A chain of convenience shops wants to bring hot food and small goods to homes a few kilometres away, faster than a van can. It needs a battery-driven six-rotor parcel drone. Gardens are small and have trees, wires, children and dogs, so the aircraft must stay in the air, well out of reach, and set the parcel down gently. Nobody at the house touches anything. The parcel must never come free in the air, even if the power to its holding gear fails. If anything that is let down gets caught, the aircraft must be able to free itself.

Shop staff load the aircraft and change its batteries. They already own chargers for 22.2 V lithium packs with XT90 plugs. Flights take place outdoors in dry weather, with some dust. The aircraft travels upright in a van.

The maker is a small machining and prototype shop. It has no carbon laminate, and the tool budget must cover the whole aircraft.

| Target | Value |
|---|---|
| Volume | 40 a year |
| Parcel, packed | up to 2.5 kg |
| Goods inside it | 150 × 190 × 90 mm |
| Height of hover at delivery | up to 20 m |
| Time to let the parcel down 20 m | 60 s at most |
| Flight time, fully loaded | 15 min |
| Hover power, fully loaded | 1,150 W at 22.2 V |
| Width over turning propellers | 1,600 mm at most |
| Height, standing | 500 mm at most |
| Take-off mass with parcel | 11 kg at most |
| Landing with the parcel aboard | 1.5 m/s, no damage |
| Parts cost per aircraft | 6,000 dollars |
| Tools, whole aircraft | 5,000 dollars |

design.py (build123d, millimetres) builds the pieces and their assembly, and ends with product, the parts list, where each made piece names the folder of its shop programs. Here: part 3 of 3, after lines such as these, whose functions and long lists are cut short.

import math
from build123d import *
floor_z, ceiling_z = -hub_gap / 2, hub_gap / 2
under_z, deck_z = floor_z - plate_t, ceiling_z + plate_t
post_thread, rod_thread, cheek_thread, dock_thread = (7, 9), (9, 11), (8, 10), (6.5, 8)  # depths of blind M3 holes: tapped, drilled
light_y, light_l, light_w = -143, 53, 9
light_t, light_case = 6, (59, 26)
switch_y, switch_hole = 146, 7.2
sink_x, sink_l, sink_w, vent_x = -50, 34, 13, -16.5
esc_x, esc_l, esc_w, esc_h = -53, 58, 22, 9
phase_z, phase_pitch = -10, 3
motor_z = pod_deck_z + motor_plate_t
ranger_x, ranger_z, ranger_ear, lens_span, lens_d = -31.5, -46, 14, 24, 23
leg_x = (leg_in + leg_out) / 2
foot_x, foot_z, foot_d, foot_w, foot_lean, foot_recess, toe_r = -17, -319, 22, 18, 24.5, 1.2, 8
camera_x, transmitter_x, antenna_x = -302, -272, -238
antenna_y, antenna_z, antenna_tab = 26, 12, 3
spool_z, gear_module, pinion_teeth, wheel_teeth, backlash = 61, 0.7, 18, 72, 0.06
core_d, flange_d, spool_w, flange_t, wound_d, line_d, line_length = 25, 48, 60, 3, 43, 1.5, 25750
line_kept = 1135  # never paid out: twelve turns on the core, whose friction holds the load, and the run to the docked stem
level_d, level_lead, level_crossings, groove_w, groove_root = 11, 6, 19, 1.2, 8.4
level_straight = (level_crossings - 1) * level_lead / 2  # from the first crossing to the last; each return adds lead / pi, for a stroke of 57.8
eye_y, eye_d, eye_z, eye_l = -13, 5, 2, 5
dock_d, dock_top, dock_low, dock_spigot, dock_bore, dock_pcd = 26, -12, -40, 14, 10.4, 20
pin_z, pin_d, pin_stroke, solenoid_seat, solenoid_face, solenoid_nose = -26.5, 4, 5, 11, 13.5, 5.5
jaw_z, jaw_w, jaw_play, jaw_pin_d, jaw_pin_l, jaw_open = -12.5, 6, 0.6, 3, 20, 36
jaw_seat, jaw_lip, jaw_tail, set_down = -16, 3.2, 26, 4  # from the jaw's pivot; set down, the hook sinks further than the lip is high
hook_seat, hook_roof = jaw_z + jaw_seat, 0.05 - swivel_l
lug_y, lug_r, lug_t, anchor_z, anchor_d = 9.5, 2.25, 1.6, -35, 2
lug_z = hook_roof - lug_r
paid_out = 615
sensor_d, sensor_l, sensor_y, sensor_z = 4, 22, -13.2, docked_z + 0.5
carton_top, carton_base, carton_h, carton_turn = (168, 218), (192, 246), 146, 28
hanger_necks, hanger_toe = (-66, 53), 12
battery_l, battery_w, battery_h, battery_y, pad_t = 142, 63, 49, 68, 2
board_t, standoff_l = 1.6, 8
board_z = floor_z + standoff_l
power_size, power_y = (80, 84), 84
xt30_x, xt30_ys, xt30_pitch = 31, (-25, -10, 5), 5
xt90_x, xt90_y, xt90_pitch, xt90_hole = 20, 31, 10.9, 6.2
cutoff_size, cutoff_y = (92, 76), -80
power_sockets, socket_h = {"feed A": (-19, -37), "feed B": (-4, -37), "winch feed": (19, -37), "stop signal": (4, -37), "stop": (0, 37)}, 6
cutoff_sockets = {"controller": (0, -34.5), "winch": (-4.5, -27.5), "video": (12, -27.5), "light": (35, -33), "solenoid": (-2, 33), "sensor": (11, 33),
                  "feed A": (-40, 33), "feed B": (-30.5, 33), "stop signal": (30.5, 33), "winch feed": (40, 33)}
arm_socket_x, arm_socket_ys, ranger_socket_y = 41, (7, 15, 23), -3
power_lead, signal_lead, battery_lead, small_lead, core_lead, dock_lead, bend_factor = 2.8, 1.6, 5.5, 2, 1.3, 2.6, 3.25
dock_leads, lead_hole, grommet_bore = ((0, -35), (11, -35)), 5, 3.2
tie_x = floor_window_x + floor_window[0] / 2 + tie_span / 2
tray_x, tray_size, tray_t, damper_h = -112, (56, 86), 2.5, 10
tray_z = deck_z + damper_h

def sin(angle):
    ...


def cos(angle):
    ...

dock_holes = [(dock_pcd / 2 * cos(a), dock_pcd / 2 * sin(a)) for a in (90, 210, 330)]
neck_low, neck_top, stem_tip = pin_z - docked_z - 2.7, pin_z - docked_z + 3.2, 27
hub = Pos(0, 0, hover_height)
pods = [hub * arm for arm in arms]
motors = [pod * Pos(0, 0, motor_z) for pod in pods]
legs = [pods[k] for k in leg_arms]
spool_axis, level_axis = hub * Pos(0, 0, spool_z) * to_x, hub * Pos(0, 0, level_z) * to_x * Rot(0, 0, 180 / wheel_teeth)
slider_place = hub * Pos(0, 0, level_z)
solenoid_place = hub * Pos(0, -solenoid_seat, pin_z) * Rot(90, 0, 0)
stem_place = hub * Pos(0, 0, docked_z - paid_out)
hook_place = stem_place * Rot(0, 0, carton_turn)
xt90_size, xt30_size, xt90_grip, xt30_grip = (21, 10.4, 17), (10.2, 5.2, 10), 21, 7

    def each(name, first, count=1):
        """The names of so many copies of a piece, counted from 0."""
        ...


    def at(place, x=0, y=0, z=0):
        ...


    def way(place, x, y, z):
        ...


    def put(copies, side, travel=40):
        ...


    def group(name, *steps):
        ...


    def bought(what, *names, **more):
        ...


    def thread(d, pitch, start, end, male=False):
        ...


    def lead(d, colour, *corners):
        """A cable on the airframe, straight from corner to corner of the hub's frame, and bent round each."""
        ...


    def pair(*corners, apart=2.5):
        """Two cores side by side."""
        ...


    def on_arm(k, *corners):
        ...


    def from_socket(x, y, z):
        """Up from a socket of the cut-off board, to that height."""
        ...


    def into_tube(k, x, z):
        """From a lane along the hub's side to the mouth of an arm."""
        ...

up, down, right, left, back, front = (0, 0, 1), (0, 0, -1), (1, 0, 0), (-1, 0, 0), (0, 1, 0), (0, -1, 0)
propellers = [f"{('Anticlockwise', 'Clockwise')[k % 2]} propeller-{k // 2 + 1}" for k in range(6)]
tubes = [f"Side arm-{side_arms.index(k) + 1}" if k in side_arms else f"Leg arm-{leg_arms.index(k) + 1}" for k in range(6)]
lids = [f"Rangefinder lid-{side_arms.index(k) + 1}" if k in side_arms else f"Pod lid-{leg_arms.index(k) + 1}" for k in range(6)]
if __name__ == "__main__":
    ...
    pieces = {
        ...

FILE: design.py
        **bought("flanged ceramic line eyelet 5 mm", "Eyelet", finish="white plastic", grams=0.4),
        **bought(f"polyethylene braided line 1.5 mm, {line_length / 1000} m", "Wound line", finish="white plastic", material="fabric", grams=33),
    }
    pieces["Dock"]["threads"] = [*(thread(3, 0.5, (x, y, under_z), (x, y, under_z - dock_thread[0])) for x, y in dock_holes),
                                 thread(8, 1, (0, -solenoid_seat, pin_z), (0, -dock_bore / 2, pin_z))]

    def arm_steps(k):
        n = k + 1
        return group(f"arm {n}",
                     put(f"Pod-{n}", up), put(tubes[k], up), put(f"Tube bush-{n}", way(pods[k], -1, 0, 0), 12),
                     group(f"motor deck {n}", put(f"Pod saddle-{n}", up), put(f"Motor plate-{n}", up, 15),
                           put([f"Motor stator-{n}", f"Motor winding-{n}", *each("Motor bearing", 2 * k, 2), f"Motor bell-{n}", f"Motor clip-{n}"], up),
                           put(each("Motor washer", 4 * k, 4), down, 15), put(each("Motor screw", 4 * k, 4), down, 20)),
                     put(f"@motor deck {n}", up), put(each("Pod screw", 4 * k, 4), up, 20),
                     group(f"pod lid {n}", put(lids[k], up), put(f"Speed controller-{n}", up, 20)),
                     put(f"@pod lid {n}", down), put(each("Lid screw", 2 * k, 2), down, 20))

    def leg_steps(k):
        """The first truss carries the clamp's first half and the spacers; the second closes the leg round the tube."""
        near, far = way(legs[k], 0, 1, 0), way(legs[k], 0, -1, 0)
        return [group(f"leg {k + 1}", put(f"Leg truss-{2 * k + 1}", near), put(each("Leg bolt", 4 * k, 4), near), put(f"Leg clamp-{2 * k + 1}", far),
                      put([f"Brace spacer-{k + 1}", f"Strut spacer-{k + 1}"], far, 20), put(each("Spacer screw", 4 * k, 2), near, 15)),
                put(f"@leg {k + 1}", near), put(f"Leg clamp-{2 * k + 2}", far), put(f"Leg truss-{2 * k + 2}", far, 20),
                put(f"Cross bolt-{k + 1}", near, 45), put([*each("Leg nut", 4 * k, 4), f"Cross nut-{k + 1}"], far, 15), put(each("Spacer screw", 4 * k + 2, 2), far, 15),
                put(f"Foot-{k + 1}", way(legs[k], sin(foot_lean), 0, -cos(foot_lean)), 30), put(f"Foot screw-{k + 1}", near, 20)]

    winch = group("winch",
                  put("Winch housing-1", up),
                  group("winch drive",
                        put("Cheek-2", left), put(["Spool bearing outer-2", "Spool bearing inner-2"], right, 15), put(["Level bearing outer-2", "Level bearing inner-2"], right, 15),
                        put(each("Winch rod", 0, 3), right, 20), put(each("Rod screw", 0, 3), left, 15), put("Spool guard-1", right, 80),
                        group("level wind", put("Level screw-1", right), put("Slider-1", right, 50), put("Pawl-1", down, 15), put("Pawl pin-1", back, 20), put("Eyelet-1", up, 10)),
                        put("@level wind", right, 100),
                        group("spool", put("Spool shaft-1", right), put("Spool-1", right, 90), put("Spool pin-1", front, 30), {"put": ["Wound line-1"], "in_place": "wound"}),
                        put("@spool", right, 100),
                        group("drive cheek", put("Cheek-1", right), put(["Spool bearing outer-1", "Spool bearing inner-1"], left, 15), put(["Level bearing outer-1", "Level bearing inner-1"], left, 15)),
                        put("@drive cheek", right, 30), put("Coupling-1", right, 25), put("Coupling set screw-1", front, 12),
                        group("winch motor", put("Motor mount-1", left), put(["Gearmotor-1", "Gearmotor shaft-1"], right, 25), put(each("Gearmotor screw", 0, 4), left, 15),
                              put(each("Mount screw", 0, 3), right, 40), put(each("Mount spacer", 0, 3), left, 40)),
                        put("@winch motor", right), put("Coupling set screw-2", front, 12),
                        put("Gear wheel-1", left, 20), put("Wheel set screw-1", front, 12), put("Pinion-1", left, 20), put("Pinion set screw-1", front, 12)),
                  put("@winch drive", up, 100), put(["Cheek screw-1", "Cheek screw-3"], back, 15), put(["Cheek screw-2", "Cheek screw-4"], front, 15),
                  put("Winch lid-1", up, 30), put(each("Winch lid screw", 0, 4), up, 12))

    order = [
        {"put": ["Lower plate-1"]}, put(each("Lead bush", 0, 2), up, 10),
        group("dock", put("Dock-1", down), put(["Solenoid-1", "Dock pin-1"], front, 20)), put("@dock", down, 20), put(each("Dock screw", 0, 3), up, 15),
        group("keeper", put("Keeper-1", down), put("Dock sensor-1", front, 20)),
        put("@keeper", down, 30), put(each("Keeper screw", 0, 2), up, 15),
        put(each("Bay post", 0, 4), down, 15), put(each("Bay post screw", 0, 4), up, 15),
        put(each("Cover post", 0, 4) + each("Winch post", 0, 4) + each("Rim post", 0, 4), up, 15), put(each("Post screw", 0, 12), down, 15),
        put(each("Cover insert", 0, 2), front, 12), put(each("Cover insert", 2, 2), back, 12),
        put(each("Board standoff", 0, 8), up, 15), put(each("Standoff screw", 0, 8), down, 15),
        group("power board", put("Power board-1", up), put(each("Battery socket", 0, 2) + each("Arm socket", 0, 6), up, 15)),
        put("@power board", up, 20), put("Cut-off board-1", up, 20), put(each("Board screw", 0, 8), up, 15), {"put": each("Cable tie", 0, 2), "in_place": "tied"},
        put("Light bar-1", up, 15), put(each("Light screw", 0, 2), down, 12), put("Stop switch-1", up, 25), put("Switch nut-1", down, 12),
        put(each("Lower clamp", 0, 12), up, 20), put(each("Floor screw", 0, 24) + each("Arm key screw", 0, 6), down, 15),
        *(step for k in range(6) for step in (arm_steps(k), put(f"@arm {k + 1}", up))),
        put(each("Upper clamp", 0, 12), up, 20), put(each("Clamp screw", 0, 24), up, 30),
        put(each("Arm plug", 0, 3), right, 8), put(each("Arm plug", 3, 3), left, 8),
        group("deck", put("Upper plate-1", up), put(each("Damper", 0, 4), up, 15), put(each("Damper screw", 0, 4), down, 12)),
        put("@deck", up, 30), put(each("Deck screw", 0, 32), up, 12),
        winch, put("@winch", up, 30), put(each("Winch screw", 0, 4), up, 20),
        put("Controller tray-1", up, 15), put(each("Tray screw", 0, 4), up, 12),
        put(["Flight controller-1", "Satellite receiver-1", "Video computer-1", "Telemetry radio-1", "Command receiver-1"], up, 20),
        *(step for k in range(4) for step in leg_steps(k)),
        put(["Saddle-1", "Saddle-2", "Antenna bracket-1"], up, 20), put(["Camera cradle-1", *each("Saddle cap", 0, 2)], down, 20), put(each("Saddle screw", 0, 12), down, 20),
        put("Camera-1", down, 30), put("Camera screw-1", right, 12), put("Camera screw-2", left, 12), {"put": ["Camera ribbon-1"], "in_place": "threaded"},
        put("Video transmitter-1", up, 15), put("Antenna-1", down, 20), put("Antenna nut-1", up, 12),
        put(["Rangefinder-1", *each("Rangefinder lens", 0, 2)], down, 15), put(["Rangefinder-2", *each("Rangefinder lens", 2, 2)], down, 15), put(each("Rangefinder screw", 0, 4), down, 12),
        group("bay", put("Bay-1", down), put("Roof doubler-1", down, 160), put(each("End liner", 0, 2), down, 160), put(each("Side liner", 0, 2), down, 160)),
        put("@bay", down, 30), put(each("Bay washer", 0, 4), down, 15), put(each("Bay screw", 0, 4), down, 15), put(each("Carton pad", 0, 2), down, 160),
        put(each("Battery pad", 0, 2), up, 15), put(each("Battery", 0, 2), up, 60), {"put": each("Battery strap", 0, 4), "in_place": "threaded"}, put(each("Battery plug", 0, 2), up, 20),
        group("cover", put("Cover-1", up), put(each("Cover block", 0, 2), back, 20), put(each("Cover block", 2, 2), front, 20)),
        put("@cover", up, 130), put(each("Cover screw", 0, 2), front, 25), put(each("Cover screw", 2, 2), back, 25),
        put(propellers, up, 15), put(each("Propeller washer", 0, 6), up, 15), put(each("Propeller screw", 0, 12), up, 20),
        put("Hook stem-1", down, 20), put("Buffer-1", up, 30), put("Hook-1", down, 12), put("Hook clip-1", way(hook_place, 0, 1, 0), 18), put(each("Hook weight", 0, 4), down, 25),
        group("carton", put("Carton-1", down), {"put": ["Hanger-1"], "path": [way(hook_place, -hanger_toe - 0.5, 0, 0), [0, 0, 16]]}), put("@carton", down, 25),
        # The jaw is pinned once, on the bench; it is listed after the carton, as the loader swings it shut through the hanger
        {"put": ["Hook jaw-1"], "path": [[0, 0, -set_down], way(hook_place, 0, -32, 0)]},
        put("Jaw pin-1", way(hook_place, 1, 0, 0), 30), put("Jaw spring-1", way(hook_place, 0, 1, 0), 12),
    ]

    joins = [
        *([f"{half} clamp-{k + 1}", tubes[k // 2], "clamp"] for k in range(12) for half in ("Lower", "Upper")),
        *([f"{half}-{k + 1}", tubes[k], "clamp"] for k in range(6) for half in ("Pod", "Pod saddle")),
        *([f"Leg clamp-{2 * k + 1}", f"Leg arm-{k + 1}", "clamp"] for k in range(4)),
        *([half, tubes[k], "clamp"] for k, half in ((0, "Saddle-1"), (0, "Camera cradle-1"), (5, "Saddle-2"), (5, "Saddle cap-1"), (4, "Saddle cap-2"), (4, "Antenna bracket-1"))),
        *([f"Tube bush-{k + 1}", tubes[k], "press"] for k in range(6)), *([copy, "Lower plate-1", "press"] for copy in each("Lead bush", 0, 2)),
        *([copy, "Lower plate-1", "tie"] for copy in each("Cable tie", 0, 2)),
        *([f"{shaft} bearing outer-{n}", f"Cheek-{n}", "press"] for shaft in ("Spool", "Level") for n in (1, 2)),
        *([f"Spool bearing inner-{n}", "Spool shaft-1", "glue"] for n in (1, 2)),
        *([f"Level bearing inner-{n}", "Level screw-1", "glue"] for n in (1, 2)),
        ["Spool pin-1", "Spool shaft-1", "press"], ["Wound line-1", "Spool-1", "linked"], ["Eyelet-1", "Slider-1", "glue"], ["Pawl pin-1", "Slider-1", "press"],
        *([copy, "Hook-1", "glue"] for copy in ("Jaw pin-1", *each("Hook weight", 0, 4))), ["Dock sensor-1", "Keeper-1", "glue"],
        *([copy, "Roof doubler-1", "glue"] for copy in each("Carton pad", 0, 2)),
        *([copy, "Bay-1", "glue"] for copy in ("Roof doubler-1", *each("End liner", 0, 2), *each("Side liner", 0, 2))),
        *([copy, "Cover-1", "glue"] for copy in each("Cover block", 0, 4)), ["Buffer-1", "Hook stem-1", "glue"],
        # Every screw into metal but the cover's gets removable thread lock: in the bay's posts a cyanoacrylate kind, which doesn't craze ABS.
        *([f"Propeller screw-{k + 1}", f"Motor bell-{k // 2 + 1}", "glue"] for k in range(12)),
        *([f"Motor screw-{k + 1}", f"Motor stator-{k // 4 + 1}", "glue"] for k in range(24)),
        *([f"Bay post screw-{k + 1}", f"Bay post-{k + 1}", "glue"] for k in range(4)),
        *([copy, "Coupling-1", "glue"] for copy in each("Coupling set screw", 0, 2)),
        ["Pinion set screw-1", "Pinion-1", "glue"], ["Wheel set screw-1", "Gear wheel-1", "glue"],
        *([f"Speed controller-{k + 1}", lids[k], "glue"] for k in range(6)),
        *([copy, "Upper plate-1", "glue"] for copy in ("Battery pad-1", "Battery pad-2", "Video computer-1", "Telemetry radio-1", "Command receiver-1")),
        ["Flight controller-1", "Controller tray-1", "glue"], ["Satellite receiver-1", "Winch lid-1", "glue"], ["Video transmitter-1", "Saddle-2", "glue"],
        *([f"Battery strap-{k + 1}", other, "tie"] for k in range(4) for other in (f"Battery-{k // 2 + 1}", "Upper plate-1")),
        *([copy, "Power board-1", "solder"] for copy in each("Battery socket", 0, 2) + each("Arm socket", 0, 6)),
        *([f"{kind} plug-{k + 1}", f"{kind} socket-{k + 1}", "press"] for kind, count in (("Battery", 2), ("Arm", 6)) for k in range(count)),
        ["Camera ribbon-1", "Camera-1", "press"], ["Camera ribbon-1", "Video computer-1", "press"],
        # The packer also glues the carton's skirts to its wings
        ["Hanger-1", "Carton-1", "glue"],
    ]

    socket_top, plug_z, esc_front = board_z + board_t + socket_h, board_z + board_t + xt30_size[1] / 2, esc_x + esc_l / 2
    leads = []

    for side, trio in ((1, (5, 0, 1)), (-1, (4, 3, 2))):
        for n, k in enumerate(trio):
            for pole, colour in ((1, "red"), (-1, "black")):
                lane, y, z = side * (56.3, 59.2, 63)[n], power_y + xt30_ys[n] - xt30_pitch / 2 * pole * side, plug_z + 1.5 * pole
                leads.append(lead(power_lead, colour, (side * (power_size[0] / 2 + xt30_grip), y, plug_z), (lane, y, z), *into_tube(k, lane, z),
                                  *on_arm(k, (leg_x - 20, 3 * pole, -5.5), (-8, 5 * pole, -4), (-8, 5 * pole, -25), (esc_front, 5 * pole, -25))))
            z = 5.2 + 1.6 * n
            leads.append(lead(signal_lead, "white", *from_socket(side * arm_socket_x, arm_socket_ys[n], z), (side * 69.5, arm_socket_ys[n] + cutoff_y, z), *into_tube(k, side * 69.5, z),
                              *on_arm(k, (leg_x - 20, 0, -7.5), (-14, -1.5, -3), (-14, -1.5, -25), (esc_front, -1.5, -25))))
            for m in (-1, 0, 1):
                x = m * phase_pitch
                leads.append(lead(power_lead, "black", *on_arm(k, (x, 19.4, motor_z + 2.8), (x, 29.5, motor_z + 2.8), (x, 29.5, phase_z), (x, 9, phase_z), (esc_front, 9, -26.4 - x))))
        for pole, colour in ((1, "red"), (-1, "black")):
            y, z, aside = ranger_socket_y + 2 * pole, 4.7 + 0.7 * pole, 0.7 + 0.7 * pole
            leads.append(lead(core_lead, colour, *from_socket(side * arm_socket_x, y, z), (side * 71, y + cutoff_y, z), *into_tube(trio[1], side * 71, z - 3),
                              *on_arm(trio[1], (vent_x, aside, -6), (vent_x, aside, -36.5), (ranger_x, aside, -36.5), (ranger_x, aside, ranger_z))))
            # Both packs are alike; the spare length of the rear one's leads lies in a bight
            outer = pole == side
            x, y, z, start = side * xt90_x + xt90_pitch / 2 * pole, power_y + xt90_y, 50 if outer else 55.5, side * (battery_y - 18)
            bight = [(-90, start), (-90, 96 if outer else 90)] if side < 0 else [(126, start), (126, 84 if outer else 78)]
            leads.append(lead(battery_lead, colour, *((*spot, z - 6 * outer) for spot in [(side * battery_l / 2, start), *bight]), (side * 73, y if outer else y - 8, z), (x, y, z),
                              (x, y, board_z + board_t + xt90_size[2] + xt90_grip)))
        leads.append(lead(small_lead, "black", (-104, side * 72, deck_z + 12), (-104, side * 72, 41), (-104, side * 36, 41)))
    stop, light = (power_sockets["stop"][0], power_sockets["stop"][1] + power_y), from_socket(*cutoff_sockets["light"], 7)
    for feed, lane, layer, straight in (("feed A", -tie_x, 0.5, 17), ("feed B", -tie_x, 1.5, 8), ("winch feed", tie_x, 0.5, 17), ("stop signal", tie_x, 1.5, 8)):
        (x, y), end, z, top = power_sockets[feed], cutoff_sockets[feed], floor_z + layer * small_lead, 14
        for aside, colour in ((-1.25, "red"), (1.25, "black")):
            run = straight + 1.5 * aside * lane / tie_x
            leads.append(lead(small_lead, colour, (x + aside, y + power_y, socket_top), (x + aside, y + power_y, top), (lane + aside, run, z), (lane + aside, -run, z),
                              *from_socket(end[0] + aside, end[1], top)[::-1]))
    leads += [
        lead(4, "black", *from_socket(*cutoff_sockets["controller"], 38), (tray_x - 4, cutoff_y - 34, 38), (tray_x - 4, -36, 38)),
        lead(4, "grey", *from_socket(*cutoff_sockets["winch"], 36), (104, -108, 36), (135, -45, spool_z), (135, -13, spool_z)),
        *(lead(core_lead, colour, *from_socket(cutoff_sockets["video"][0] + aside, cutoff_sockets["video"][1], 28 - aside), (100, -107.5, 28 - aside), (124, -20, 28 - aside), (124, 22, 28 - aside))
          for aside, colour in ((-1, "red"), (1, "black"))),
        lead(dock_lead, "black", *from_socket(*cutoff_sockets["solenoid"], 9), (*dock_leads[0], 9), (*dock_leads[0], pin_z + 6.5)),
        lead(small_lead, "black", *from_socket(*cutoff_sockets["sensor"], 7), (*dock_leads[1], 7), (*dock_leads[1], -24), (11, -49, -34), (0, -49, sensor_z), (0, sensor_y - sensor_l, sensor_z)),
        *pair((*stop, socket_top), (*stop, 8.5), (0, switch_y, 8.5), (0, switch_y, 0.6)),
        *pair(*light, (24, light_y, 7), (24, light_y, floor_z + light_t), apart=4),
        lead(2.6, "black", (-24, 0, 94), (-64, 0, 94), (tray_x, 0, 70), (tray_x, 0, tray_z + tray_t + 16)),
        lead(small_lead, "black", *on_arm(5, (transmitter_x - 17, 0, 17.5), (-300, 0, 17.5), (-325, 22, 4), (-385, 22, 4)), (134, -42, 4), (134, -42, 25), (134, 22, 25)),
        lead(small_lead, "black", *on_arm(4, (antenna_x, antenna_y, antenna_z + 9), (antenna_x, antenna_y, 29), (-262, 8, 24), (-280, -5, 12.5), (-305, -11, 7), (-335, -22, 4), (-380, -22, 4)),
             (-134, -52, 4), (-134, -52, 25), (-116, -71.6, 25)),
        lead(1.2, "orange", (185.5, 4, -44), (170, 6, -52), (135, 28, -45), (128, 33, -20), (128, 33, deck_z)),
    ]

    # Rails and what hangs on them:
    # 22.2 V flight rail: two 8 Ah packs in parallel, charged and changed as a pair, each with its 80 A fuse, 10 AWG to the XT90 sockets of the power board;
    #   61 A in the hover, 165 A for seconds. All of it passes the power board's main switch, four MOSFETs with a soft start.
    #   Each rotor: 30 A fuse, XT30, two 16 AWG leads through its arm, 40 A speed controller, three phase leads; 10 A in the hover, 27 A peak.
    # Stop switch: latched in, it shorts the main switch's gates, and rotors, winch and electronics are dead. It stays in while packs, cover and propellers are handled.
    #   A broken lead or contact leaves the power on. With the rotors turning, the pilot's kill command shuts the buffer of all six throttle leads.
    #   A resistor across the switch keeps a small current in its lead; the stop signal brings this to the ATtiny1616, which also sees short test pulses on the kill lead.
    #   It reports both by the serial line. If a report is bad or missing, the flight controller stops the rotors on the ground, and only raises an alarm in flight.
    # 5 V flight electronics, 1 A: feeds A and B, each with its own 2 A fuse, lead and converter, joined by diodes; either is enough. Of the payload, only the brake's second release hangs on feed A, ahead of the converter.
    #   Throttle buffer; flight controller by the 14-way lead (supply, six throttle pulses, kill, brake release, serial line, battery voltage); the satellite receiver,
    #   telemetry radio (coaxial lead to the antenna) and command receiver plug into the controller.
    # 22.2 V winch rail: 5 A fuse and its own feed lead; 2 A, 3 A peak.
    #   Winch motor: DRV8871 bridge, limited to 1.9 A, by the eight-core winch lead, which also brings its encoder to the ATtiny1616.
    #   A shunt and an INA240 give the motor's current, and so the pull on the line: touchdown, release, a snag, or a carton that meets the lip askew.
    #   Winch brake: MOSFET with flywheel diode and resettable fuse, 0.1 A, by the winch lead; without current it holds 1.6 N m at the spool, against 0.6 N m of load.
    #   A snagged line is shed by freeing the brake and letting it run off the spool. If this rail fails, feed A frees the brake, through diodes, a resettable fuse of its own
    #   and a MOSFET on each side of the coil; the flight controller switches these on the pilot's command alone.
    #   Dock solenoid: the same, 0.17 A, by the four-core lock lead, which brings back its pin-out contact; without current its pin holds the hook.
    #   Dock sensor: by its three-core lead; it sees the stem's flange, and zeroes the encoder.
    # 5 V payload: a third converter, on the winch rail; 1.6 A. ATtiny1616, and through a resettable fuse each: encoder, both rangefinders, light bar,
    #   and the video computer, which feeds the camera by ribbon and trigger lead, and the transmitter by its lead.
    line_r = (wound_d + line_d) / 2
    line_per_degree = math.radians(line_r)
    cables = [
        {"d": line_d, "finish": "white plastic", "through": [["airframe", at(hub, 0, -line_r, spool_z), list(down)], ["line guide", at(slider_place, 0, eye_y, 3.5), list(down)],
                                                             ["line guide", at(slider_place, 0, eye_y, -3.5), list(down)], ["airframe", at(hub, 0, 0, dock_top), list(down)],
                                                             ["airframe", at(hub, 0, 0, dock_top - 4), list(down)], ["hook stem", at(stem_place, 0, 0, stem_tip), list(down)]]},
        *leads,
    ]

    def flying(turns, **more):
        return {**{f"rotor {k + 1}": 360 * turns * (-1) ** k for k in range(6)}, **more}

    wound_in = -(paid_out - 0.3) / line_per_degree
    product = {
        "name": "Hexacopter parcel delivery drone with winch",
        "yearly": 40,
        "pieces": pieces,
        "bodies": {
            "airframe": ["Lower plate-1"],
            **{f"rotor {k + 1}": [f"Motor bell-{k + 1}", f"Motor clip-{k + 1}", propellers[k], f"Propeller washer-{k + 1}", *each("Propeller screw", 2 * k, 2)] for k in range(6)},
            "spool": ["Spool shaft-1", "Spool-1", "Spool pin-1", "Wound line-1", "Coupling-1", "Gearmotor shaft-1", "Pinion-1", "Pinion set screw-1", *each("Coupling set screw", 0, 2), *each("Spool bearing inner", 0, 2)],
            "level screw": ["Level screw-1", "Gear wheel-1", "Wheel set screw-1", *each("Level bearing inner", 0, 2)],
            "line guide": ["Slider-1", "Pawl-1", "Pawl pin-1", "Eyelet-1"],
            "dock pin": ["Dock pin-1"],
            "hook stem": ["Hook stem-1", "Buffer-1", "Hook clip-1"],
            "hook": ["Hook-1", "Jaw pin-1", "Jaw spring-1", *each("Hook weight", 0, 4)],
            "jaw": ["Hook jaw-1"],
            "carton": ["Hanger-1", "Carton-1"],
        },
        "joins": joins,
        "joints": [
            *({"name": f"rotor {k + 1}", "type": "hinge", "on": "airframe", "moves": f"rotor {k + 1}", "at": at(motors[k]), "axis": list(up)} for k in range(6)),
            {"name": "spool", "type": "hinge", "on": "airframe", "moves": "spool", "at": at(spool_axis), "axis": list(right)},
            {"name": "level screw", "type": "hinge", "on": "airframe", "moves": "level screw", "at": at(level_axis), "axis": list(right)},
            # The range is the straight part of the groove; each return carries the guide 1.9 further
            {"name": "line guide", "type": "slide", "on": "airframe", "moves": "line guide", "at": at(level_axis), "axis": list(right), "range": [-level_straight / 2, level_straight / 2]},
            {"name": "dock pin", "type": "slide", "on": "airframe", "moves": "dock pin", "at": at(solenoid_place), "axis": list(front), "range": [0, pin_stroke]},
            {"name": "line", "type": "cord", "on": "airframe", "moves": "hook stem", "at": at(hub, 0, 0, dock_top - 4), "axis": list(down), "range": [-paid_out, line_length - line_kept - paid_out],
             "after": {"dock pin": pin_stroke, "swivel": -carton_turn}},
            # A carton that comes back askew stops under the lip, and the brake holds it there for the flight home.
            {"name": "swivel", "type": "hinge", "on": "hook stem", "moves": "hook", "at": at(stem_place), "axis": list(up)},
            # The ground stops the carton, and it stays behind once the jaw is open; its slide tells only how far the hook sinks on it
            {"name": "set down", "type": "slide", "on": "hook", "moves": "carton", "at": at(hook_place, 0, 0, hook_seat), "axis": list(up), "range": [0, set_down], "holds_by": "load"},
            {"name": "jaw", "type": "hinge", "on": "hook", "moves": "jaw", "at": at(hook_place, 0, 0, jaw_z), "axis": way(hook_place, -1, 0, 0), "range": [0, jaw_open],
             "after": {"set down": set_down}, "holds_by": ["Hanger-1", "Hook jaw-1"]},
        ],
        "stops": [{"joint": "dock pin", "at": 0, "between": ["Dock pin-1", "Solenoid-1"]}, {"joint": "dock pin", "at": pin_stroke, "between": ["Dock pin-1", "Solenoid-1"]},
                  {"joint": "line", "at": -paid_out, "between": ["Buffer-1", "Dock-1"]},
                  {"joint": "set down", "at": 0, "between": ["Hanger-1", "Hook jaw-1"]}, {"joint": "set down", "at": set_down, "between": ["Hanger-1", "Hook-1"]},
                  *({"joint": "jaw", "at": angle, "between": ["Hook jaw-1", "Hook-1"]} for angle in (0, jaw_open))],
        "springs": [{"copy": "Jaw spring-1", "from": ["hook", at(hook_place, 0, lug_y, anchor_z + anchor_d / 2)], "to": ["jaw", at(hook_place, 0, lug_y, lug_z - lug_r)]}],
        "couples": [
            {"follows": "level screw", "drive": "spool", "ratio": -pinion_teeth / wheel_teeth, "between": ["Gear wheel-1", "Pinion-1"]},
            # The guide goes to and fro, as the other groove brings it back; the ratio is that of one pass
            {"follows": "line guide", "drive": "level screw", "ratio": -level_lead / 360, "between": ["Pawl-1", "Level screw-1"]},
            # The ratio is that of the full spool; it falls to 0.6 of this as the six layers run off
            {"follows": "line", "drive": "spool", "ratio": line_per_degree, "drum": "Wound line-1"},
        ],
        "drives": [
            *({"joint": f"rotor {k + 1}", "by": [f"Motor stator-{k + 1}", f"Motor bell-{k + 1}"], "rated": 0.45, "peak": 0.65, "speed": 39600} for k in range(6)),
            {"joint": "spool", "by": ["Gearmotor-1", "Gearmotor shaft-1"], "rated": 1.1, "peak": 1.3, "speed": 1380, "brake": True},
            {"joint": "dock pin", "by": ["Solenoid-1", "Dock pin-1"], "rated": 3, "peak": 5, "speed": 100},
        ],
        "tools": [{"on": "Hook jaw-1", "at": at(hook_place, 0, 0, hook_seat), "payload_kg": 2.5}],
        "carries": [{"on": ["Hanger-1"], "newtons": 25}],
        "balances": True,
        "stands": False,
        "cables": cables,
        "order": order,
        "show": [
            {"move": flying(5, **{"dock pin": pin_stroke, "swivel": -carton_turn}), "seconds": 0.8, "steady": True},
            {"move": flying(20, spool=wound_in), "seconds": 2.4, "steady": True},
            {"move": flying(23, **{"dock pin": 0}), "seconds": 0.5, "steady": True},
            {"move": flying(26, **{"dock pin": pin_stroke}), "seconds": 0.5, "steady": True},
            {"move": flying(40, spool=0), "seconds": 2.2, "steady": True},
            {"move": flying(42, spool=set_down / line_per_degree, **{"set down": set_down}), "seconds": 0.3, "steady": True},
            {"move": flying(45, jaw=jaw_open), "seconds": 0.5, "steady": True},
        ],
        "spec": {"grams": 7600, "volts": 22.2, "watts": 1350, "run_hours": 0.25},
    }
